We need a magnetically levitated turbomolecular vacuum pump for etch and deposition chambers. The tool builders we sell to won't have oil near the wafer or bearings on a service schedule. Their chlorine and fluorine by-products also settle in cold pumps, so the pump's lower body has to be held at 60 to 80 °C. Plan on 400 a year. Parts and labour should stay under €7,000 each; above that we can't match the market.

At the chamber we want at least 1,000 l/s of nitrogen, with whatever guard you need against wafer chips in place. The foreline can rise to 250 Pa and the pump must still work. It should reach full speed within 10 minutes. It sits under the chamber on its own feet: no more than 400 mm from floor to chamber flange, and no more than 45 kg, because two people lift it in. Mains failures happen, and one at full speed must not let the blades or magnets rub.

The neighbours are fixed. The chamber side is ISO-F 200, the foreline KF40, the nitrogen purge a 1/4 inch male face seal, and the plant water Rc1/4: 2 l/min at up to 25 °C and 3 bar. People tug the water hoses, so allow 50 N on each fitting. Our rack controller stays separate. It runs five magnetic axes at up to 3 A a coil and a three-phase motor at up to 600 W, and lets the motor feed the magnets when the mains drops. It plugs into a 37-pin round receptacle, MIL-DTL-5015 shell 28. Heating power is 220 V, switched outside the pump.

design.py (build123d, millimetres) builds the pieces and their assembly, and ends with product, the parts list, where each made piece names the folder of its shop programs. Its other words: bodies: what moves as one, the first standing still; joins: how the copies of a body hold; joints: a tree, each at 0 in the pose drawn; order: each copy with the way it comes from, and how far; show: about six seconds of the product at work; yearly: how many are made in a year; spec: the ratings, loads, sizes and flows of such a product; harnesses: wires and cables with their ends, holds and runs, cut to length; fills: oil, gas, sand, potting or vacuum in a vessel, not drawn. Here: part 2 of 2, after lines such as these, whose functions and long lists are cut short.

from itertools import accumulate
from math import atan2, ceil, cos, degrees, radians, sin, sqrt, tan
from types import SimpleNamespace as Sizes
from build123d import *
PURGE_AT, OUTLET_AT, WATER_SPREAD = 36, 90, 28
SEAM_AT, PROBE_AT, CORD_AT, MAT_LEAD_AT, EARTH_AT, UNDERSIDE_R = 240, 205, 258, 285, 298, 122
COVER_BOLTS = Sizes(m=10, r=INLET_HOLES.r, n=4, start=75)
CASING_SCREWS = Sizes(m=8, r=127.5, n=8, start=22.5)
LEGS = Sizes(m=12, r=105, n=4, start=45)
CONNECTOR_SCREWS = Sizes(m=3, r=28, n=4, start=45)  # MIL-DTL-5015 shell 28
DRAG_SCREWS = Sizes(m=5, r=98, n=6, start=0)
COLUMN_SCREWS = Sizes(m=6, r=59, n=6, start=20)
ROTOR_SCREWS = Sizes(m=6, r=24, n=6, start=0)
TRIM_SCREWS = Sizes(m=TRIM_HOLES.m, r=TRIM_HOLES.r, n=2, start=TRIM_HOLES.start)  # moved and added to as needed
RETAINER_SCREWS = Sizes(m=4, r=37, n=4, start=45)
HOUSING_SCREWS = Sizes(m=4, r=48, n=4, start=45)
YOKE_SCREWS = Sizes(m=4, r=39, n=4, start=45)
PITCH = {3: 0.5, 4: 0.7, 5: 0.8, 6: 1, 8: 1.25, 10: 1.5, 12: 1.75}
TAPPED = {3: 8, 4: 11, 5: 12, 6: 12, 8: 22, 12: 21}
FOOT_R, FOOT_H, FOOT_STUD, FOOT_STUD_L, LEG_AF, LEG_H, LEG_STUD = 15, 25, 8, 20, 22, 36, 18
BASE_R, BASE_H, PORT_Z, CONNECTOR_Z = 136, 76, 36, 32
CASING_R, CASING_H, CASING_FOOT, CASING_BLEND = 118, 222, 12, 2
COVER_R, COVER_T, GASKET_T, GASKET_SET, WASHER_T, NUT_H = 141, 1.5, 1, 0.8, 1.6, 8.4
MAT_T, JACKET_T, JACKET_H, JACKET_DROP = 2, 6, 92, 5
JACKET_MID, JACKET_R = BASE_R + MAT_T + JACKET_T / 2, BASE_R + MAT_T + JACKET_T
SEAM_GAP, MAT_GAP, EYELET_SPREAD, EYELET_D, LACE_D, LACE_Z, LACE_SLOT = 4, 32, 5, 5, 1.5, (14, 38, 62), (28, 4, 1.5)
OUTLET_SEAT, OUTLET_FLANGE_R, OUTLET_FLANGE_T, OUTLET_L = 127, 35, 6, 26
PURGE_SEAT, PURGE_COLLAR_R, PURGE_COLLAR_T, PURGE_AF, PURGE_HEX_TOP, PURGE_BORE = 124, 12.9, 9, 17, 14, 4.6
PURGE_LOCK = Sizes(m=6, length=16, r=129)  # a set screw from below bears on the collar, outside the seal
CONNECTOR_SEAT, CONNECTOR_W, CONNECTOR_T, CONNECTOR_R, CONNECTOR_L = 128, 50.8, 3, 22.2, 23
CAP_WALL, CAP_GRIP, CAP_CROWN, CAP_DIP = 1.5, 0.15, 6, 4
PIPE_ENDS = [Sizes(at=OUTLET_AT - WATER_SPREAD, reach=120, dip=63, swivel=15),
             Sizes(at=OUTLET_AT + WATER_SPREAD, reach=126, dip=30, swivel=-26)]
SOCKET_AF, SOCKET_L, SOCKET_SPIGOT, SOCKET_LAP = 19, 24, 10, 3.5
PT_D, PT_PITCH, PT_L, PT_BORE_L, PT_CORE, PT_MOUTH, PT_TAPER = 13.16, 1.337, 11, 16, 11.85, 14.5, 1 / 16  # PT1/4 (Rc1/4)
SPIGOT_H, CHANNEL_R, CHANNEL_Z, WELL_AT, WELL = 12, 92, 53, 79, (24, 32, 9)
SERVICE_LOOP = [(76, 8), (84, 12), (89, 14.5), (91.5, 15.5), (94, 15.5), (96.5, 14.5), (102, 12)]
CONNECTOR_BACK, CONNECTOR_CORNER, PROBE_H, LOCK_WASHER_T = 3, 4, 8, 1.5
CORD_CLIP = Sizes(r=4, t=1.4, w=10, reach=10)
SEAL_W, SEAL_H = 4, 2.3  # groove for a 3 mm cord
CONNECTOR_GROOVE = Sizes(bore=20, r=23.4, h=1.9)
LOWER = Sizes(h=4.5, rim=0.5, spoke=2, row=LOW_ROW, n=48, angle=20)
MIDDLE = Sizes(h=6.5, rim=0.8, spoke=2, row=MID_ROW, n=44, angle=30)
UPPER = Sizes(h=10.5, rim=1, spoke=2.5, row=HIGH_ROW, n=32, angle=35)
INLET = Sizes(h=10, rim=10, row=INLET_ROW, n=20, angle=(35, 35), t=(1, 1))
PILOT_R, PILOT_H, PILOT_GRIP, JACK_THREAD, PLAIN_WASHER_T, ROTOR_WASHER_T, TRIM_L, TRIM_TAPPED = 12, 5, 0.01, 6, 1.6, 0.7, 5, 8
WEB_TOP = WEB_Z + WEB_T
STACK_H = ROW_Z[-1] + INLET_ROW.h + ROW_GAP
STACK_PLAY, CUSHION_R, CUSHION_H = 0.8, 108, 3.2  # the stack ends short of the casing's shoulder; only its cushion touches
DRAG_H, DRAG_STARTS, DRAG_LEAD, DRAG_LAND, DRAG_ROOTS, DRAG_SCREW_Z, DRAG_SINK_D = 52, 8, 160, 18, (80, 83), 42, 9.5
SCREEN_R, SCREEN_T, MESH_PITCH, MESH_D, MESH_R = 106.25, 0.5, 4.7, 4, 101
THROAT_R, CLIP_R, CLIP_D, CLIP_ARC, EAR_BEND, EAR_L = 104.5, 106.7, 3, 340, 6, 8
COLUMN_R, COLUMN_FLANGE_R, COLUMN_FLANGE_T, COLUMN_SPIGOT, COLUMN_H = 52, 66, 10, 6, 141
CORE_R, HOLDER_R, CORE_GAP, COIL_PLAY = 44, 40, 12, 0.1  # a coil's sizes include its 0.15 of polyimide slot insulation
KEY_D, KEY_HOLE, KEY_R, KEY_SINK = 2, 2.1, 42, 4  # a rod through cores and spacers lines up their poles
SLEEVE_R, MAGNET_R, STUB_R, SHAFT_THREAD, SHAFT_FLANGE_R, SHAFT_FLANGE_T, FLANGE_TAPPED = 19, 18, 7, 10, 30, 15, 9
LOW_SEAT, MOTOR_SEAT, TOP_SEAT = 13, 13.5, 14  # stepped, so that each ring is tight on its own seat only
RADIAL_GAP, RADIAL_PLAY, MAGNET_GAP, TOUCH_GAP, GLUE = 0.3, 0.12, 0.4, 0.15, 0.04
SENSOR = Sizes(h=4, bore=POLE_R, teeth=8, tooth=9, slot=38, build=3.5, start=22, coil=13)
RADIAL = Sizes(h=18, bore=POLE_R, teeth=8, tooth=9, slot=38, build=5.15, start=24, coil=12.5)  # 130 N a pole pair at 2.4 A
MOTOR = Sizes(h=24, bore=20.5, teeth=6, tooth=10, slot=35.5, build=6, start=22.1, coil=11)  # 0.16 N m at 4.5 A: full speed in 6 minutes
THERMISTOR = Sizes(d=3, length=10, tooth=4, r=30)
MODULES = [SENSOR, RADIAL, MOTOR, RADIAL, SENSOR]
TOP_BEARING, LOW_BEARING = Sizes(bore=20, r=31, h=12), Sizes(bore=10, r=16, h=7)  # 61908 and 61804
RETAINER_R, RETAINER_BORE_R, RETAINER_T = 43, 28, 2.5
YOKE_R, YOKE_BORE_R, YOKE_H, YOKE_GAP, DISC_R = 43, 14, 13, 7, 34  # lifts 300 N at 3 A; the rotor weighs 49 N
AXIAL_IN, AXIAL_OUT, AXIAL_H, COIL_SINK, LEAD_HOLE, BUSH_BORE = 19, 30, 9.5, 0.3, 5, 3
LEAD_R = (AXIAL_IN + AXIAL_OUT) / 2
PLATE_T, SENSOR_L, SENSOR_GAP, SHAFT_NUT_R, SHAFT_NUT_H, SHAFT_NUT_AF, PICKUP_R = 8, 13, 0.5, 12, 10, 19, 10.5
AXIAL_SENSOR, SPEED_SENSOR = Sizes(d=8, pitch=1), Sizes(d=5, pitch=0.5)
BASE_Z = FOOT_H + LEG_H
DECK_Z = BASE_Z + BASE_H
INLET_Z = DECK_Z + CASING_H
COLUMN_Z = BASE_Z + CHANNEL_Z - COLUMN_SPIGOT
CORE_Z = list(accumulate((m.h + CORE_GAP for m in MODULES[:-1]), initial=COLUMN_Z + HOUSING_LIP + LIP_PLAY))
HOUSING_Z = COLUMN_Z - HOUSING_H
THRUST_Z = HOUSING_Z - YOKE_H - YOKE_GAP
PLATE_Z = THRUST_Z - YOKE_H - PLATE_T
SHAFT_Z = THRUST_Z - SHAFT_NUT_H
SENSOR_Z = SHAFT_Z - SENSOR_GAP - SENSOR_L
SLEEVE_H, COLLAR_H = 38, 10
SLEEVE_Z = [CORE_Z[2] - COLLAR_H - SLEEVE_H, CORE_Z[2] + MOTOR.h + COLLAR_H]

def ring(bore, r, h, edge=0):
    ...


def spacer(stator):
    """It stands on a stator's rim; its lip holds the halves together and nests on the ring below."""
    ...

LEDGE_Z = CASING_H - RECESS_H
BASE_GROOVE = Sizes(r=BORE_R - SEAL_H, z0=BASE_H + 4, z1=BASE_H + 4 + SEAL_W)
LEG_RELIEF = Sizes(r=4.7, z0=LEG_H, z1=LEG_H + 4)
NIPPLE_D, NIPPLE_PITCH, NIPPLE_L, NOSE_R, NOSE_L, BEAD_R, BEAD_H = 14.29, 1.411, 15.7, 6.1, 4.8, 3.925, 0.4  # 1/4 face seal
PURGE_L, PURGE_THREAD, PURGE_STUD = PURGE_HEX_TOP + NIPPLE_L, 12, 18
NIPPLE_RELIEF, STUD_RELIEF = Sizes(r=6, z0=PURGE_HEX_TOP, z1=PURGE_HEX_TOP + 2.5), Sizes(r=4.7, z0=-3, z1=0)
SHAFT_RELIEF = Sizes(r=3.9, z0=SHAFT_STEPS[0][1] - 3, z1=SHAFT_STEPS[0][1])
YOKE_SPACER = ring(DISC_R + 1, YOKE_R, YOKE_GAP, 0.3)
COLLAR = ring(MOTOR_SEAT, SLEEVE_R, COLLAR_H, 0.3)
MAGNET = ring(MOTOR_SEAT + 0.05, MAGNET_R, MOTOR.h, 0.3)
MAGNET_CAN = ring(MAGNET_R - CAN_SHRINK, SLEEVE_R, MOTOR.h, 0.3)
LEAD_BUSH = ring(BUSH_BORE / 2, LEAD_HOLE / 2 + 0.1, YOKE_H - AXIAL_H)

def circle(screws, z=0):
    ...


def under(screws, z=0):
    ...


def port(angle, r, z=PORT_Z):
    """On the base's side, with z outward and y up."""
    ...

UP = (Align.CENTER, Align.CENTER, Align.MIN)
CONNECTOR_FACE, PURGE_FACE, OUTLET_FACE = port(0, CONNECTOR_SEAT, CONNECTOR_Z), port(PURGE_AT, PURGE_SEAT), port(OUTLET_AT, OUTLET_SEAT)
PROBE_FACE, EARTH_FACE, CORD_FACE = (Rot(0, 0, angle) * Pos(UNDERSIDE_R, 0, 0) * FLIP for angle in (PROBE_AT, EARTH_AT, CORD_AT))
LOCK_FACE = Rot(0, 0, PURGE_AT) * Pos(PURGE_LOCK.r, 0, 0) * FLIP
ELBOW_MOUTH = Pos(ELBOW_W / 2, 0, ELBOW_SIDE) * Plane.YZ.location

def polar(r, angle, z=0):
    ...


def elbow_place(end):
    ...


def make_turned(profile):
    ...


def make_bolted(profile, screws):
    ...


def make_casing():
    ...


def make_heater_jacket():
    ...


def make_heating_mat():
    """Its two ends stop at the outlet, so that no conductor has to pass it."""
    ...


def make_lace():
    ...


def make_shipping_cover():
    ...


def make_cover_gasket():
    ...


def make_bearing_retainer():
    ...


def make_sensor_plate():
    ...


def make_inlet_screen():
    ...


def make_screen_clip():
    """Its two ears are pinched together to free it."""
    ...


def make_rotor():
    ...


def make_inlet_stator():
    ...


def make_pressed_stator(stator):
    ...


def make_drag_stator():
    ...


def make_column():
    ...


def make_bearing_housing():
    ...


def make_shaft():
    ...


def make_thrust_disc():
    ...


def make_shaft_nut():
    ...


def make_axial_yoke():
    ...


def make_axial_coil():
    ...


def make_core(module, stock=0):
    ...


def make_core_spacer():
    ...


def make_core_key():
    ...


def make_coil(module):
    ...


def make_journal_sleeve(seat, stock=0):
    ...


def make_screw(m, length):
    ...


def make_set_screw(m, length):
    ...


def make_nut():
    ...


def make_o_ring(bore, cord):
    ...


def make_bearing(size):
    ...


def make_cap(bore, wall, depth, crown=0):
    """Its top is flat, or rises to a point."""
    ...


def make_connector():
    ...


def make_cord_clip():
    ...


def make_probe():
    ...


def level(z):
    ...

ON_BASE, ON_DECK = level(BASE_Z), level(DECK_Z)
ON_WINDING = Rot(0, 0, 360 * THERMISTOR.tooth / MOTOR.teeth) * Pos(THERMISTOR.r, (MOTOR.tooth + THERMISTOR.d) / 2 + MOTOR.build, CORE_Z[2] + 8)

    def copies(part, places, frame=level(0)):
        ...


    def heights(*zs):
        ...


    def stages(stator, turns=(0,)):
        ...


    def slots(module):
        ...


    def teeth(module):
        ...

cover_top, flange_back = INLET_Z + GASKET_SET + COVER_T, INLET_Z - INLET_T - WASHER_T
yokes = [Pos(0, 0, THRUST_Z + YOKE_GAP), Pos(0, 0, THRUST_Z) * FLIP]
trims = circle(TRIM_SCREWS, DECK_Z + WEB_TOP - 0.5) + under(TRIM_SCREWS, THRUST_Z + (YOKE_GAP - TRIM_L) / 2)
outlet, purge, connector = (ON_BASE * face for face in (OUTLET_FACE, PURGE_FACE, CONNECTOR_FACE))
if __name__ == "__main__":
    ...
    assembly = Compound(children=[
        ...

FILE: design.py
        ON_BASE * LOCK_FACE * Pos(0, 0, PURGE_LOCK.length + PURGE_COLLAR_R - PORT_Z) * make_set_screw(PURGE_LOCK.m, PURGE_LOCK.length),  # Purge lock screw-1
        purge * Pos(0, 0, PURGE_L) * make_cap(NOSE_R, 1, NOSE_L),  # Purge cap-1
        connector * make_connector(),  # Connector-1
        connector * Pos(0, 0, -CONNECTOR_GROOVE.h / 2) * make_o_ring(40, 2.5),  # Port seal-2
        *copies(make_screw(3, 8), circle(CONNECTOR_SCREWS, CONNECTOR_T), connector),  # Connector screw
        connector * Pos(0, 0, CONNECTOR_L) * make_cap(CONNECTOR_R, CAP_WALL, 14, CAP_CROWN),  # Connector cap-1
        ON_BASE * make_heating_mat(),  # Heating mat-1
        ON_BASE * make_heater_jacket(),  # Heater jacket-1
        *copies(make_lace(), [Rot(0, 0, SEAM_AT) * Pos(JACKET_MID - 0.2, 0, z) for z in LACE_Z], ON_BASE),  # Jacket lace
        ON_BASE * PROBE_FACE * make_probe(),  # Temperature sensor-1
        ON_BASE * EARTH_FACE * make_turned(ring(2.15, 4, LOCK_WASHER_T)),  # Earth lock washer-1
        ON_BASE * EARTH_FACE * Pos(0, 0, LOCK_WASHER_T) * make_screw(4, 10),  # Earth screw-1
        ON_BASE * CORD_FACE * make_cord_clip(),  # Cord clip-1
        ON_BASE * CORD_FACE * Pos(0, 0, CORD_CLIP.t) * make_screw(4, 10),  # Cord clip screw-1
        level(COLUMN_Z) * make_column(),  # Column-1
        *copies(make_screw(6, 20), circle(COLUMN_SCREWS, BASE_Z + CHANNEL_Z + COLUMN_FLANGE_T)),  # Column screw
        *copies(make_core(SENSOR), slots(SENSOR)),  # Sensor core
        *copies(make_coil(SENSOR), teeth(SENSOR)),  # Sensor coil
        *copies(make_core(RADIAL), slots(RADIAL)),  # Radial core
        *copies(make_coil(RADIAL), teeth(RADIAL)),  # Radial coil
        *copies(make_core(MOTOR), slots(MOTOR)),  # Motor core
        *copies(make_coil(MOTOR), teeth(MOTOR)),  # Motor coil
        level(0) * ON_WINDING * Cylinder(THERMISTOR.d / 2, THERMISTOR.length, align=UP),  # Winding thermistor-1
        *copies(make_core_spacer(), heights(*CORE_Z[1:]), level(-CORE_GAP)),  # Core spacer
        level(CORE_Z[0] - KEY_SINK) * Pos(-KEY_R, 0) * make_core_key(),  # Core key-1
        level(COLUMN_Z + COLUMN_H - TOP_BEARING.h) * make_bearing(TOP_BEARING),  # Upper touchdown bearing-1
        level(COLUMN_Z + COLUMN_H) * make_bearing_retainer(),  # Bearing retainer-1
        *copies(make_screw(4, 10), circle(RETAINER_SCREWS, COLUMN_Z + COLUMN_H + RETAINER_T)),  # Retainer screw
        level(HOUSING_Z) * make_bearing_housing(),  # Bearing housing-1
        *copies(make_screw(4, 25), under(HOUSING_SCREWS, HOUSING_Z)),  # Housing screw
        *copies(make_bearing(LOW_BEARING), heights(HOUSING_Z + LOW_BEARING.h, HOUSING_Z)),  # Lower touchdown bearing
        *copies(make_axial_yoke(), yokes),  # Axial yoke
        *copies(make_axial_coil(), [place * Pos(0, 0, COIL_SINK) for place in yokes]),  # Axial coil
        level(THRUST_Z) * make_bolted(YOKE_SPACER, YOKE_SCREWS),  # Yoke spacer-1
        level(PLATE_Z) * make_sensor_plate(),  # Sensor plate-1
        *copies(make_turned(LEAD_BUSH), [place * Pos(LEAD_R, 0, AXIAL_H) for place in yokes] + [Pos(LEAD_R, 0, PLATE_Z)]),  # Lead bush
        *copies(make_screw(4, 50), under(YOKE_SCREWS, PLATE_Z)),  # Yoke screw
        level(SENSOR_Z) * Cylinder(AXIAL_SENSOR.d / 2, SENSOR_L, align=UP),  # Axial sensor-1
        level(SENSOR_Z) * Pos(PICKUP_R, 0) * Cylinder(SPEED_SENSOR.d / 2, SENSOR_L, align=UP),  # Speed sensor-1
        level(SHAFT_Z) * make_shaft(),  # Shaft-1
        level(SLEEVE_Z[0]) * make_journal_sleeve(LOW_SEAT),  # Lower journal sleeve-1
        level(SLEEVE_Z[1]) * make_journal_sleeve(TOP_SEAT),  # Upper journal sleeve-1
        *copies(make_turned(COLLAR), heights(CORE_Z[2] - COLLAR_H, CORE_Z[2] + MOTOR.h)),  # Shaft collar
        level(CORE_Z[2]) * make_turned(MAGNET),  # Motor magnet-1
        level(CORE_Z[2]) * make_turned(MAGNET_CAN),  # Magnet can-1
        level(THRUST_Z + MAGNET_GAP) * make_thrust_disc(),  # Thrust disc-1
        level(THRUST_Z + MAGNET_GAP - SHAFT_NUT_H) * make_shaft_nut(),  # Shaft nut-1
        ON_DECK * make_rotor(),  # Rotor-1
        *copies(make_turned(ring(3.2, 5.5, PLAIN_WASHER_T)), circle(ROTOR_SCREWS, WEB_TOP), ON_DECK),  # Rotor washer
        *copies(make_turned(ring(3.2, 5, ROTOR_WASHER_T)), circle(ROTOR_SCREWS, WEB_TOP + PLAIN_WASHER_T), ON_DECK),  # Rotor lock washer
        *copies(make_screw(6, 25), circle(ROTOR_SCREWS, WEB_TOP + PLAIN_WASHER_T + ROTOR_WASHER_T), ON_DECK),  # Rotor screw
        *copies(make_set_screw(TRIM_SCREWS.m, TRIM_L), trims),  # Balance screw
        ON_DECK * make_drag_stator(),  # Drag stator-1
        *copies(make_screw(5, 40), circle(DRAG_SCREWS, DRAG_SCREW_Z), ON_DECK),  # Drag screw
        *copies(make_pressed_stator(LOWER), stages(LOWER, (0, 180)), ON_DECK),  # Lower stator
        *copies(make_pressed_stator(MIDDLE), stages(MIDDLE, (0, 180)), ON_DECK),  # Middle stator
        *copies(make_pressed_stator(UPPER), stages(UPPER, (0, 180)), ON_DECK),  # Upper stator
        *copies(make_inlet_stator(), stages(INLET, (0, 180)), ON_DECK),  # Inlet stator
        *copies(make_turned(spacer(LOWER)), stages(LOWER), ON_DECK),  # Lower spacer
        *copies(make_turned(spacer(MIDDLE)), stages(MIDDLE), ON_DECK),  # Middle spacer
        *copies(make_turned(spacer(UPPER)), stages(UPPER), ON_DECK),  # Upper spacer
        *copies(make_turned(spacer(INLET)), stages(INLET), ON_DECK),  # Inlet spacer
        level(DECK_Z + STACK_H - CUSHION_H / 2) * make_o_ring(216, 4),  # Stack cushion-1
        level(BASE_Z + BASE_GROOVE.z0 + SEAL_W / 2) * make_o_ring(221, 3),  # Casing seal-1
        ON_DECK * make_casing(),  # Casing-1
        *copies(make_screw(8, 25), circle(CASING_SCREWS, CASING_FOOT), ON_DECK),  # Casing screw
        level(DECK_Z + LEDGE_Z) * make_inlet_screen(),  # Inlet screen-1
        level(DECK_Z + LEDGE_Z + SCREEN_T + CLIP_D / 2) * make_screen_clip(),  # Screen clip-1
        level(INLET_Z) * make_cover_gasket(),  # Cover gasket-1
        level(INLET_Z + GASKET_SET) * make_shipping_cover(),  # Shipping cover-1
        *copies(make_turned(ring(5.25, 9, WASHER_T)), circle(COVER_BOLTS, cover_top) + circle(COVER_BOLTS, flange_back)),  # Cover washer
        *copies(make_screw(10, 30), circle(COVER_BOLTS, cover_top + WASHER_T)),  # Cover bolt
        *copies(make_nut(), circle(COVER_BOLTS, flange_back - NUT_H)),  # Cover nut
    ])


def names(piece, last, first=1):
    return [f"{piece}-{k}" for k in range(first, last + 1)]


def made(material, finish, *pieces, **more):
    return {name: {"folder": name.lower().replace(" ", "_"), "material": material, "finish": finish, **more} for name in pieces}


def bought(name, finish="stainless steel", **more):
    return {"bought": name, "finish": finish, **more}


def thread(male, d, z0, z1, pitch=None, at=(0, 0)):
    return {"male": male, "d": d, "pitch": pitch or PITCH[d], "from": [*at, z0], "to": [*at, z1]}


def spot(x, y, z):
    """A point or a way given with x toward the connector."""
    return [round(v, 3) for v in (level(0) * Pos(x, y, z)).position]


def outward(angle):
    return spot(*polar(1, angle))


def put(what, way=None, travel=60):
    return {"put": [what] if isinstance(what, str) else what, **({"from": way, "travel": travel} if way else {})}


def sidled(piece, screws, lift, first=1):
    """Between the casing's flanges, each copy comes in from the side."""
    return [{"put": [f"{piece}-{k}"], "path": [[0, 0, lift], spot(*place.position / 2)]} for k, place in enumerate(circle(screws), first)]


def in_place(how, *copies):
    return {"put": list(copies), "in_place": how}


def along(place):
    return list(Plane(place).z_dir)


ABOVE, BELOW = [0, 0, 1], [0, 0, -1]
MODULE_NAMES = [("Sensor", 1), ("Radial", 1), ("Motor", 1), ("Radial", 2), ("Sensor", 2)]
CORES = [f"{kind} core-{n}" for kind, n in MODULE_NAMES]
COILS = [names(f"{kind} coil", n * m.teeth)[-m.teeth:] for (kind, n), m in zip(MODULE_NAMES, MODULES)]
STAGE_NAMES = [("Lower", 1), ("Lower", 2), ("Lower", 3), ("Middle", 1), ("Middle", 2), ("Upper", 1), ("Inlet", 1)]
SHRUNK = ["Upper journal sleeve-1", "Shaft collar-2", "Shaft collar-1", "Lower journal sleeve-1"]
HUB_FASTENERS = [names(piece, ROTOR_SCREWS.n) for piece in ("Rotor washer", "Rotor lock washer", "Rotor screw")]


def module_steps():
    """The motor is needle-wound through its slot mouths; the other coils slide onto their teeth."""
    for k, module in reversed(list(enumerate(MODULES))):
        coils = [put(coil, outward(180 + 360 * n / module.teeth), 20) for n, coil in enumerate(COILS[k])]
        if module is MOTOR:
            coils = [in_place("wound", *COILS[k]), put("Winding thermistor-1", BELOW)]
        yield {"group": f"module {k}", "steps": [put(CORES[k]), *coils]}
        yield put(f"@module {k}", BELOW, COLUMN_H)
        if k == len(MODULES) - 1:
            yield put("Core key-1", BELOW, COLUMN_H)
        if k:
            yield put(f"Core spacer-{k}", BELOW, COLUMN_H)


def axial_steps(n):
    yield {"group": f"axial magnet {n}", "steps": [put(f"Axial yoke-{n}"), put(f"Axial coil-{n}", (BELOW, ABOVE)[n - 1]),
                                                   put(f"Lead bush-{n}", (ABOVE, BELOW)[n - 1])]}
    yield put(f"@axial magnet {n}", BELOW)


def water_steps():
    for n, end in enumerate(PIPE_ENDS, 1):
        yield put(f"Water elbow-{n}", along(ON_BASE * elbow_place(end)), 10)
        yield put(f"Water socket-{n}", along(ON_BASE * elbow_place(end) * ELBOW_MOUTH), 10)


def stage_steps():
    for k, (kind, n) in enumerate(STAGE_NAMES):
        yield put(f"{kind} stator-{2 * n - 1}", outward(90 * k + 90), 120)
        yield put(f"{kind} stator-{2 * n}", outward(90 * k - 90), 120)
        yield put(f"{kind} spacer-{n}", ABOVE, 150)


def lead(copy, at, out):
    return {"on": copy, "by": "lead", "at": spot(*at), "out": spot(*out), "pitch": 1.2}


def coil_end(copy, at, out):
    """The lead wires are soldered to the winding before it is built in."""
    return {**lead(copy, at, out), "by": "solder", "after": copy}


def solder_cups(pins, y, z):
    at = Vector(CONNECTOR_SEAT - CONNECTOR_BACK, y, BASE_Z + CONNECTOR_Z + z)
    across = ceil(sqrt(len(pins)))
    return {**lead("Connector-1", at, (-1, 0, 0)), "by": "solder", "fitted_in_place": True,
            "pins": {str(pin): spot(*at + (0, p.position.X, p.position.Y)) for pin, p in zip(pins, GridLocations(3, 3, across, across))}}


def service_loop(y, z):
    """The cups are soldered with the connector held 40 off; one turn of it then coils the slack into the pin room."""
    first, step = degrees(atan2(z, y)), 360 / (len(SERVICE_LOOP) + 1)
    return [(port(0, x, WAY_Z) * Pos(polar(r, first - k * step))).position for k, (x, r) in enumerate(SERVICE_LOOP, 1)]


def dressed(*stops):
    """Wires bent by hand along named ends and holds, and the points between them."""
    via = [word for stop in stops for word in ([stop, 0] if isinstance(stop, str) else [spot(*stop)])]
    return {"via": via[:-1], "dressed": True}


# Circuits: each net's coil ends in turn; a name that ends in > goes on to the connector. On every core the coils count
# anticlockwise from the connector, so that sensors and magnets share their axes: x between coils 1 and 2, y between 3 and 4.
PAIRS = {f"link{k}": [f"{k}.2", f"{k + 1}.2"] for k in (1, 3, 5, 7)}
SENSOR.nets = {**PAIRS, "drive>": ["1.1", "3.1"], "x>": ["2.1", "5.1"], "y>": ["4.1", "7.1"], "return>": ["6.1", "8.1"]}
RADIAL.nets = {**PAIRS, "xp>": ["1.1"], "yp>": ["3.1"], "xn>": ["5.1"], "yn>": ["7.1"], "common>": ["8.1", "6.1", "4.1", "2.1"]}
MOTOR.nets = {"star": ["1.1", "6.2", "5.1"], "link1": ["1.2", "4.2"], "link2": ["6.1", "3.1"], "link3": ["5.2", "2.2"],
              "u>": ["4.1"], "w>": ["3.2"], "v>": ["2.1"]}
SENSOR.wire, RADIAL.wire, MOTOR.wire = ("AWG30 PTFE white", 0.04), ("AWG26 PTFE blue", 1.8), ("AWG20 PTFE red", 4.5)
SENSOR.drop, RADIAL.drop, MOTOR.drop = 1.6, 6.8, 1.6  # of the ring of leads under its core
LOOM_R, LOOM_LAG, WAY_R, WAY_Z = HOLDER_R - 2.2, 0.72, HOLDER_R - 4.5, BASE_Z + CONNECTOR_Z


def slot(k, side):
    """In the winding slot beside the first tooth; power and signals take opposite sides."""
    return polar(MODULES[k].slot - 3, side * 180 / MODULES[k].teeth, CORE_Z[k] + 0.7 * MODULES[k].h)


def harness(name, after, **ends):
    return {"name": name, "after": after, "ends": ends, "holds": {}, "runs": [], "wires": [], "cables": []}


def gather(loom, k, side, way, outlets):
    """A module's leads gather round its coils and leave along way, each net for the next of outlets."""
    module, z, stops = MODULES[k], CORE_Z[k] - MODULES[k].drop, [f"m{k}c1"]
    pitch = 360 / module.teeth
    for step in range(module.teeth):
        n, angle = side * step % module.teeth + 1, side * step * pitch
        across, joint = angle + 90 * side, angle + side * LOOM_LAG * pitch
        at = polar(module.start + min(module.coil - 1.2, 10), angle, CORE_Z[k] - 1.6) + polar(module.tooth / 2 + module.build - 0.3, across)
        loom["ends"][f"m{k}c{n}"] = coil_end(COILS[k][n - 1], at, polar(1, across))
        stops += [f"m{k}h{n}" if step else polar(LOOM_R, joint, z), polar(LOOM_R, joint + side * pitch / 2, z)]
        if step:
            loom["holds"][f"m{k}h{n}"] = {"at": spot(*polar(LOOM_R, joint, z)), "along": outward(joint + 90 * side)}
            loom["runs"].append(dressed(f"m{k}c{n}", f"m{k}h{n}"))
    loom["runs"].append(dressed(*stops[:-1], polar(WAY_R + 1, 14 * side, z - 2 * (module is not RADIAL)), *way))
    for net, chain in module.nets.items():
        chain = [f"m{k}c{end}" for end in chain] + ([next(outlets)] if net.endswith(">") else [])
        wire = MOTOR.wire if net == "common>" else module.wire  # four magnets share this return
        loom["wires"] += [[f"m{k}_{net.rstrip('>')}", a, b, *wire] for a, b in zip(chain, chain[1:])]


def screened(loom, name, at, along, way, nets, first_pin, cups):
    """Four signals go on from a stripped end as a screened cable; its screen ends on the connector's shell."""
    pins = range(first_pin, first_pin + 4)
    loom["ends"] |= {name: {"by": "strip", "at": spot(*at), "along": along}, f"{name}_plug": solder_cups(pins, *cups)}
    loom["runs"].append(dressed(name, *way, *service_loop(*cups), f"{name}_plug"))
    cores = [[net, str(n), str(pin), colour, SENSOR.wire[1]]
             for n, (net, pin, colour) in enumerate(zip(nets, pins, ("white", "brown", "green", "yellow")), 1)]
    loom["cables"].append({"kind": "4x0.05 screened PTFE cable", "d": 2.4, "from": name, "to": f"{name}_plug", "cores": cores})


def power_harness():
    pins, gate, cups = range(1, 16), (COLUMN_R, -5, WAY_Z + 3), (-7, 3)
    loom = harness("Power", "Column screw-1", plug=solder_cups(pins, *cups), ptc=lead("Winding thermistor-1", ON_WINDING.position, BELOW))
    loom["holds"] = {"fork1": {"at": spot(*slot(0, -1)), "along": BELOW}, "fork2": {"at": spot(*slot(1, -1)), "along": BELOW}}
    outlets = (f"plug.{pin}" for pin in pins)
    gather(loom, 1, -1, ["fork1"], outlets)
    gather(loom, 2, -1, ["fork2"], outlets)
    gather(loom, 3, -1, [polar(MOTOR.slot - 2.5, -28, CORE_Z[3] - 10), slot(2, -1), "fork2", "fork1",
                         polar(WAY_R + 3, -18, WAY_Z + 6), gate, *service_loop(*cups), "plug"], outlets)
    loom["runs"].append(dressed("ptc", ON_WINDING.position + (0, 0, -9), f"m2h{THERMISTOR.tooth + 2}"))
    loom["wires"] += [[f"ptc{n}", f"ptc.{n}", next(outlets), SENSOR.wire[0], 0.001] for n in (1, 2)]
    return loom


def signal_harness():
    loom = harness("Signal", "Column screw-1")
    nets = lambda k: [f"m{k}_{net[:-1]}" for net in SENSOR.nets if net.endswith(">")]
    gather(loom, 0, 1, ["lower"], (f"lower.{n}" for n in range(1, 5)))
    screened(loom, "lower", (CORE_R, 5, WAY_Z + 7), outward(0), [(COLUMN_R + 10, 4, WAY_Z + 7)], nets(0), 16, (7, 8))
    gather(loom, 4, 1, ["upper"], (f"upper.{n}" for n in range(1, 5)))
    drop = lambda z: polar(MOTOR.slot - 2, 24, z)
    screened(loom, "upper", drop(CORE_Z[3] + RADIAL.h + 2), BELOW, [drop(CORE_Z[2]), drop(COLUMN_Z), (COLUMN_R, 7, WAY_Z)], nets(4), 20, (8, 0))
    return loom


def axial_harnesses():
    low, gap, cups = SENSOR_Z - 5.5, (YOKE_R + COLUMN_R) / 2, (-5, -9)
    tails = lambda *ends: [(end, n) for end in ends for n in (1, 2)]
    coils = harness("Axial", "Axial sensor-1", plug=solder_cups(range(24, 28), *cups),
                    upper=coil_end("Axial coil-1", (LEAD_R, 0, THRUST_Z + YOKE_GAP + AXIAL_H), ABOVE),
                    lower=coil_end("Axial coil-2", (LEAD_R, 0, THRUST_Z - AXIAL_H), BELOW))
    coils["holds"] = {"b": {"by": "glue", "on": "Axial yoke-2", "at": spot(*polar(YOKE_R + 1.5, -8, THRUST_Z - 3)), "along": ABOVE},
                      "c": {"at": spot(COLUMN_R + 8, -5, WAY_Z - 4), "along": outward(0)}}
    coils["runs"] = [dressed("lower", (LEAD_R, 0, low + 3), (gap - 3, -6, low + 3), "b", (gap, -5, WAY_Z - 7), "c"),
                     dressed("upper", (LEAD_R, 0, WAY_Z + 1), "c", *service_loop(*cups), "plug")]
    coils["wires"] = [[f"{end}{n}", f"{end}.{n}", f"plug.{pin}", "AWG26 PTFE yellow", 1.1] for pin, (end, n) in enumerate(tails("upper", "lower"), 24)]
    sensors = harness("Axial signal", "Axial sensor-1", height=lead("Axial sensor-1", (0, 0, SENSOR_Z), BELOW),
                      speed=lead("Speed sensor-1", (PICKUP_R, 0, SENSOR_Z), BELOW))
    sensors["runs"] = [dressed("height", (4, 3, low), "foot"), dressed("speed", "foot")]
    sensors["wires"] = [[f"{end}{n}", f"{end}.{n}", f"foot.{pin}", *SENSOR.wire] for pin, (end, n) in enumerate(tails("height", "speed"), 1)]
    way = [(gap - 14, 5, low), (gap - 3, 5, low + 4.5), (gap + 1, 5, low + 15),
           (gap - 0.5, 4, WAY_Z - 14), (gap + 3, 3, WAY_Z - 4), (gap + 13, 2, WAY_Z)]
    screened(sensors, "foot", (22, 5, low), outward(0), way, [wire[0] for wire in sensors["wires"]], 28, (5, -9))
    return [coils, sensors]


def heater_harnesses():
    """Both cords leave at the back for the temperature controller, which has the switch and the fuse."""
    away = lambda angle: {"by": "open", "at": spot(*polar(JACKET_R + 30, angle, BASE_Z - 35)), "out": outward(angle + 180)}
    mat = polar(BASE_R + MAT_T / 2, MAT_LEAD_AT, BASE_Z)
    earth = {"on": "Earth screw-1", "by": "ring M4", "at": spot(*polar(UNDERSIDE_R, EARTH_AT, BASE_Z)), "out": outward(EARTH_AT - 130), "row": BELOW}
    return [{"name": "Heater", "ends": {"mat": lead("Heating mat-1", mat, BELOW), "earth": earth, "mains": away(SEAM_AT)},
             "holds": {"clip": {"by": "Cord clip-1", "at": spot(*polar(UNDERSIDE_R - CORD_CLIP.reach, CORD_AT, BASE_Z - CORD_CLIP.r)),
                                "along": outward(CORD_AT - 90)}},
             "runs": [{"via": ["mat", 75, "clip"], "cover": "sleeve"}, ["earth", 90, "clip"], {"via": ["clip", 95, "mains"], "cover": "sleeve"}],
             "wires": [["L", "mains.1", "mat.1", "0.75 mm2 silicone brown", 1.4], ["N", "mains.2", "mat.2", "0.75 mm2 silicone blue", 1.4],
                       ["PE", "mains.3", "earth.1", "0.75 mm2 silicone green-yellow"]]},
            {"name": "Base sensor", "runs": [["probe", 70, "controller"]],
             "ends": {"probe": lead("Temperature sensor-1", polar(UNDERSIDE_R, PROBE_AT, BASE_Z - PROBE_H), BELOW), "controller": away(PROBE_AT)},
             "wires": [[f"Pt100_{n}", f"probe.{n}", f"controller.{n}", "AWG24 PTFE white", 0.001] for n in (1, 2)]}]


SEAL = {"finish": "black rubber", "material": "rubber FKM"}
DUST_CAP = {"finish": "#c9cbd8 plastic", "material": "LDPE", "flexible": True}
product = {
    "name": "Magnetically levitated turbomolecular pump",
    "yearly": 400,
    "pieces": {
        **made("stainless steel 304", "stainless steel", "Casing", "Outlet port", "Inlet screen", "Bearing retainer",
               "Sensor plate", "Yoke spacer", "Shaft collar", "Cooling pipe", "Pipe clamp", "Core key"),
        **made("aluminium 6061-T6", "nickel", "Column", "Drag stator", "Inlet stator",
               "Lower spacer", "Middle spacer", "Upper spacer", "Inlet spacer"),
        **made("aluminium 6061-T6", "nickel", "Base", threads=[
            *[thread(False, LEGS.m, 0, TAPPED[LEGS.m], at=tuple(p.position)[:2]) for p in circle(LEGS)],
            {**thread(False, PURGE_THREAD, 0, 0), "from": PURGE_FACE.position, "to": port(PURGE_AT, PURGE_SEAT - TAPPED[PURGE_THREAD]).position}]),
        **made("aluminium 6061-T6", "aluminium", "Bottom cover", "Bearing housing", "Core spacer"),
        **made("aluminium 5052-H32", "nickel", "Lower stator", "Middle stator", "Upper stator"),
        **made("aluminium 5052-H32", "aluminium", "Shipping cover"),
        **made("aluminium 7075-T6", "nickel", "Rotor"),
        **made("stainless steel 420", "stainless steel", "Shaft", threads=[thread(True, SHAFT_THREAD, 0, SHAFT_RELIEF.z0)]),
        **made("stainless steel 420", "stainless steel", "Shaft nut", threads=[thread(False, SHAFT_THREAD, 0, SHAFT_NUT_H)]),
        **made("stainless steel 420", "stainless steel", "Thrust disc"),
        **made("titanium grade 5", "titanium", "Magnet can"),
        **made("mild steel S235", "nickel", "Axial yoke"),
        **made("electrical steel M270-35A", "varnished steel", "Sensor core", "Radial core", "Motor core",
               "Lower journal sleeve", "Upper journal sleeve"),
        **made("copper winding", "copper", "Sensor coil", "Radial coil", "Motor coil", "Axial coil"),
        **made("stainless steel 316L", "stainless steel", "Purge port", threads=[
            thread(True, PURGE_THREAD, -PURGE_STUD, STUD_RELIEF.z0), thread(True, NIPPLE_D, NIPPLE_RELIEF.z1, PURGE_L - NOSE_L, NIPPLE_PITCH)]),
        **made("stainless steel 303", "stainless steel", "Leg", threads=[thread(True, LEGS.m, LEG_RELIEF.z1, LEG_H + LEG_STUD)]),
        **made("stainless spring steel 301", "stainless steel", "Screen clip", flexible=True),
        **made("brass C360", "brass", "Water elbow"),
        **made("brass C360", "brass", "Water socket", threads=[thread(False, PT_D, SOCKET_L - PT_L, SOCKET_L, PT_PITCH)]),
        **made("silicone", "#d24e1e rubber", "Heater jacket"),
        **made("rubber NBR", "black rubber", "Cover gasket"),
        "Foot": bought("rubber buffer 30 x 25 with M8 x 20 stud", "black rubber", material="rubber NR", grams=30,
                       threads=[thread(True, FOOT_STUD, FOOT_H, FOOT_H + FOOT_STUD_L)]),
        "Heating mat": bought("silicone heating mat 220 V 300 W with thermostat and thermal fuse", "#5a2412 rubber", material="silicone", grams=160),
        "Jacket lace": bought("glass-fibre lacing cord 1.5", "white fabric", material="cord", grams=0.2),
        "Temperature sensor": bought("screw-in Pt100 temperature sensor M6", grams=7, threads=[thread(True, 6, 0, -10)]),
        "Winding thermistor": bought("epoxy-coated PTC temperature sensor DIN 44081, 120 C, 3 x 10", "black plastic", material="cast epoxy", grams=0.3),
        "Axial sensor": bought("inductive displacement sensor M8x1", grams=4, threads=[thread(True, AXIAL_SENSOR.d, 0, SENSOR_L, AXIAL_SENSOR.pitch)]),
        "Speed sensor": bought("magnetic speed pickup M5x0.5", grams=2, threads=[thread(True, SPEED_SENSOR.d, 0, SENSOR_L, SPEED_SENSOR.pitch)]),
        "Connector": bought("hermetic receptacle MIL-DTL-5015 shell 28, 37 pins", material="stainless steel 304", grams=150),
        "Connector cap": bought("vinyl dust cap 44 x 18", "#14249a plastic", material="PVC", grams=7, flexible=True),
        "Outlet cap": bought("KF40 dust cap", **DUST_CAP, grams=5),
        "Purge cap": bought("1/4 face seal dust cap", **DUST_CAP, grams=0.4),
        "Upper touchdown bearing": bought("dry-lubricated hybrid ball bearing 61908, 40 x 62 x 12", material="stainless steel 440C", grams=110),
        "Lower touchdown bearing": bought("dry-lubricated hybrid ball bearing 61804, 20 x 32 x 7, of a pair matched in width to 0.02",
                                          material="stainless steel 440C", grams=18),  # the pair's width sets the end play
        "Motor magnet": bought("two-pole SmCo ring magnet, ground to 36 x 27.1 x 24", "nickel", material="magnet SmCo", grams=89),
        "Casing seal": bought("ORING 221x3", **SEAL), "Bottom seal": bought("ORING 112x3", **SEAL),
        "Port seal": bought("ORING 40x2.5", **SEAL), "Purge seal": bought("ORING 14x2", **SEAL),
        "Stack cushion": bought("ORING 216x4", **SEAL),  # no seal: it presses the stator stack down
        "Casing screw": bought("ISO4762 M8x25 12.9", "nickel"),  # the eight bear 14 kN m if the rotor crashes
        "Rotor lock washer": bought("serrated safety washer S6, 6.4 x 10 x 0.7", grams=0.2),
        "Rotor washer": bought("small washer ISO 7092 M6", grams=0.8),  # it keeps the serrations off the rotor's nickel
        "Balance screw": bought("ISO4026 M5x5"), "Purge lock screw": bought("ISO4026 M6x16"),
        "Column screw": bought("ISO4762 M6x20"), "Rotor screw": bought("ISO4762 M6x25 vented"),
        "Drag screw": bought("ISO4762 M5x40"), "Bottom screw": bought("ISO4762 M5x16"), "Outlet screw": bought("ISO4762 M4x12"),
        "Connector screw": bought("ISO4762 M3x8"), "Retainer screw": bought("ISO4762 M4x10"), "Earth screw": bought("ISO4762 M4x10"),
        "Housing screw": bought("ISO4762 M4x25"), "Yoke screw": bought("ISO4762 M4x50"),
        "Clamp screw": bought("ISO4762 M4x10"), "Cord clip screw": bought("ISO4762 M4x10"),
        "Cord clip": bought("heat-stabilised nylon P-clip 5.2 for M4", "black plastic", material="PA6", grams=0.5),
        "Lead bush": bought("FKM sleeve 5.2 x 3, cut 3.5 long", **SEAL, grams=0.1),
        "Earth lock washer": bought("serrated lock washer DIN 6798 A 4.3", grams=0.3),
        "Cover bolt": bought("ISO4762 M10x30"), "Cover washer": bought("small washer ISO 7092 M10", grams=2), "Cover nut": bought("ISO4032 M10"),
    },
    "bodies": {"frame": ["Base-1"],
               "rotor": ["Shaft-1", *SHRUNK, "Motor magnet-1", "Magnet can-1", "Thrust disc-1", "Shaft nut-1", "Rotor-1",
                         *sum(HUB_FASTENERS, []), *names("Balance screw", 4)]},
    "joins": [
        *[[name, "Shaft-1", "press"] for name in SHRUNK],  # shrunk on
        ["Rotor-1", "Shaft-1", "press"],
        ["Motor magnet-1", "Shaft-1", "glue"],
        ["Magnet can-1", "Motor magnet-1", "press"],  # shrunk on, so that the magnet stays in compression at speed
        ["Shaft nut-1", "Shaft-1", "glue"],  # thread locker
        *[[name, seat, "glue"] for name, seat in zip(names("Balance screw", 4), ["Rotor-1"] * 2 + ["Thrust disc-1"] * 2)],  # vacuum epoxy
        ["Winding thermistor-1", f"Motor coil-{THERMISTOR.tooth + 1}", "glue"], ["Core key-1", CORES[-1], "glue"],
        ["Cooling pipe-1", "Base-1", "glue"],  # bedded in aluminium-filled epoxy
        *[[other, core, "glue"] for core, coils in zip(CORES, COILS) for other in ("Column-1", *coils)],  # vacuum epoxy
        *[[f"Axial coil-{n}", f"Axial yoke-{n}", "glue"] for n in (1, 2)],
        *[[f"Lead bush-{n}", seat, "press"] for n, seat in enumerate([*names("Axial yoke", 2), "Sensor plate-1"], 1)],
        ["Axial sensor-1", "Sensor plate-1", "glue"], ["Speed sensor-1", "Sensor plate-1", "glue"],  # locked once their gaps are set
        *[[f"Water elbow-{n}", other, "solder"] for n in (1, 2) for other in ("Cooling pipe-1", f"Water socket-{n}")],  # silver brazed by torch
        ["Heater jacket-1", "Heating mat-1", "glue"], ["Heating mat-1", "Base-1", "glue"],  # silicone adhesive; the laces stop it peeling
        *[[name, "Heater jacket-1", "tie"] for name in names("Jacket lace", len(LACE_Z))], ["Screen clip-1", "Casing-1", "snap"],
        ["Outlet cap-1", "Outlet port-1", "press"], ["Purge cap-1", "Purge port-1", "press"], ["Connector cap-1", "Connector-1", "press"],
    ],
    # Windings and leads are potted round a mandrel, which keeps the bore open; their heat goes through the column to the base
    "fills": [{"in": "Column-1", "of": "epoxy potting", "litres": 0.2}],
    # The rotor floats in its magnets, clear of the touchdown bearings
    "joints": [{"name": "spin", "type": "hinge", "on": "frame", "moves": "rotor", "at": [0, 0, CORE_Z[2]], "axis": BELOW}],
    "harnesses": [power_harness(), signal_harness(), *axial_harnesses(), *heater_harnesses()],
    "order": [
        {"group": "magnet", "steps": [put("Motor magnet-1"), put("Magnet can-1", BELOW)]},
        # The sleeves are ground true on the shaft. With rotor, thrust disc and nut on, the whole is balanced to G2.5 by the
        # screws in hub and disc; disc and nut are then match-marked and come off, so that the shaft passes the column.
        {"group": "shaft", "steps": [
            put("Shaft-1"), *[put(name, BELOW, 180) for name in (*SHRUNK[:2], "@magnet", *SHRUNK[2:])],
            put("Rotor-1", ABOVE, 150), *[put(copies, ABOVE, 90) for copies in (*HUB_FASTENERS, names("Balance screw", 2))]]},
        {"group": "disc", "steps": [put("Thrust disc-1"), put(names("Balance screw", 4, 3), BELOW)]},
        {"group": "spindle", "steps": [
            put("Column-1"), *module_steps(), put("Bearing housing-1", BELOW), put(names("Housing screw", 4), BELOW),
            *[put(name, BELOW) for name in names("Lower touchdown bearing", 2)],
            put("Upper touchdown bearing-1", ABOVE), put("Bearing retainer-1", ABOVE), put(names("Retainer screw", 4), ABOVE)]},
        {"group": "water", "steps": [put("Cooling pipe-1"), *water_steps()]},
        {"group": "outlet", "steps": [put("Outlet port-1"), put("Port seal-1", outward(OUTLET_AT + 180))]},
        put("Base-1"), put("@spindle", ABOVE, 110), put(names("Column screw", 6), ABOVE),
        put("Drag stator-1", ABOVE, 150), put(names("Drag screw", 6), ABOVE),
        put("@shaft", ABOVE, 210), *axial_steps(1), put("@disc", BELOW), put("Shaft nut-1", BELOW),
        put("Yoke spacer-1", BELOW), *axial_steps(2), put("Sensor plate-1", BELOW), put(names("Yoke screw", 4), BELOW),
        put(["Axial sensor-1", "Speed sensor-1", "Lead bush-3"], BELOW),
        put("Port seal-2", outward(0)), put("Connector-1", outward(0)), put(names("Connector screw", 4), outward(0)),
        put("@water", BELOW), put(names("Pipe clamp", 2), BELOW), put(names("Clamp screw", 4), BELOW),
        put("Bottom seal-1", BELOW), put("Bottom cover-1", BELOW), put(names("Bottom screw", 6), BELOW),
        put(["Temperature sensor-1", "Earth lock washer-1", "Cord clip-1"], BELOW), put(["Earth screw-1", "Cord clip screw-1"], BELOW),
        put("@outlet", outward(OUTLET_AT)), put(names("Outlet screw", 4), outward(OUTLET_AT)),
        put("Purge seal-1", outward(PURGE_AT)), put("Purge port-1", outward(PURGE_AT)), put("Purge lock screw-1", BELOW, 30),
        put(names("Leg", 4), BELOW), put(names("Foot", 4), BELOW), put("Casing seal-1", ABOVE, 210),
        *stage_steps(), put("Stack cushion-1", ABOVE), put("Casing-1", ABOVE, 210), *sidled("Casing screw", CASING_SCREWS, 30),
        in_place("wound", "Heating mat-1"), in_place("wound", "Heater jacket-1"),  # wrapped round together
        in_place("tied", *names("Jacket lace", len(LACE_Z))),
        put("Inlet screen-1", ABOVE), in_place("opened", "Screen clip-1"),  # pinched shut and let go in its groove
        put("Cover gasket-1", ABOVE), put("Shipping cover-1", ABOVE),
        put(names("Cover washer", 4), ABOVE), put(names("Cover bolt", 4), ABOVE),
        *sidled("Cover washer", COVER_BOLTS, -15, first=5), *sidled("Cover nut", COVER_BOLTS, -15),
        put("Outlet cap-1", outward(OUTLET_AT)), put("Purge cap-1", outward(PURGE_AT)), put("Connector cap-1", outward(0)),
    ],

    "spec": {"mates": [["Casing-1", "ISO-F200 flange", [0, 0, INLET_Z], ABOVE],
                       ["Outlet port-1", "KF40 flange", (ON_BASE * port(OUTLET_AT, OUTLET_SEAT + OUTLET_L)).position, outward(OUTLET_AT)],
                       ["Purge port-1", "face seal 1/4 male", (ON_BASE * port(PURGE_AT, PURGE_SEAT + PURGE_L)).position, outward(PURGE_AT)],
                       *[[name, "Rc1/4"] for name in names("Water socket", 2)]],
             "vacuum": ["Casing-1", "Base-1", "Bottom cover-1", "Outlet port-1", "Purge port-1"],
             "mbar": 1e-9, "bake_c": 120,  # both at the inlet flange only
             "wetted": ["Casing-1", "Rotor-1", "Drag stator-1", "Base-1", "Outlet port-1", "Column-1", "Inlet screen-1", "Screen clip-1",
                        *[step["put"][0] for step in stage_steps()]], "meets": ["Cl2"],
             "range_c": [20, 80], "rpm": 32500, "grams": 39000, "hot": {"Heating mat-1": 100},
             "volts": 220, "watts": 800,  # 300 W of heater on the mains, and 500 W of motor through a separate controller
             "loads": [{"joint": "spin", "newton_metres": 0.15}, {"in": "Cooling pipe-1", "bar": 3}],
             "flows": [{"of": "process gas", "bar": 0.003, "in": spot(70, 0, DECK_Z + STACK_H + 4),
                        "out": (ON_BASE * port(OUTLET_AT, OUTLET_SEAT + 15)).position},
                       {"of": "nitrogen", "bar": 0.003, "in": (ON_BASE * port(PURGE_AT, PURGE_SEAT + 15)).position,
                        "out": (ON_BASE * port(OUTLET_AT, OUTLET_SEAT + 15)).position},
                       {"of": "water", "bar": 3, "bore": 5, **{way: (ON_BASE * elbow_place(end) * ELBOW_MOUTH * Pos(0, 0, PT_L)).position
                                                              for way, end in zip(("in", "out"), PIPE_ENDS)}}]},
    "show": [{"move": {"spin": 360}, "seconds": 2}, {"move": {"spin": 2160}, "seconds": 4, "steady": True}],
}
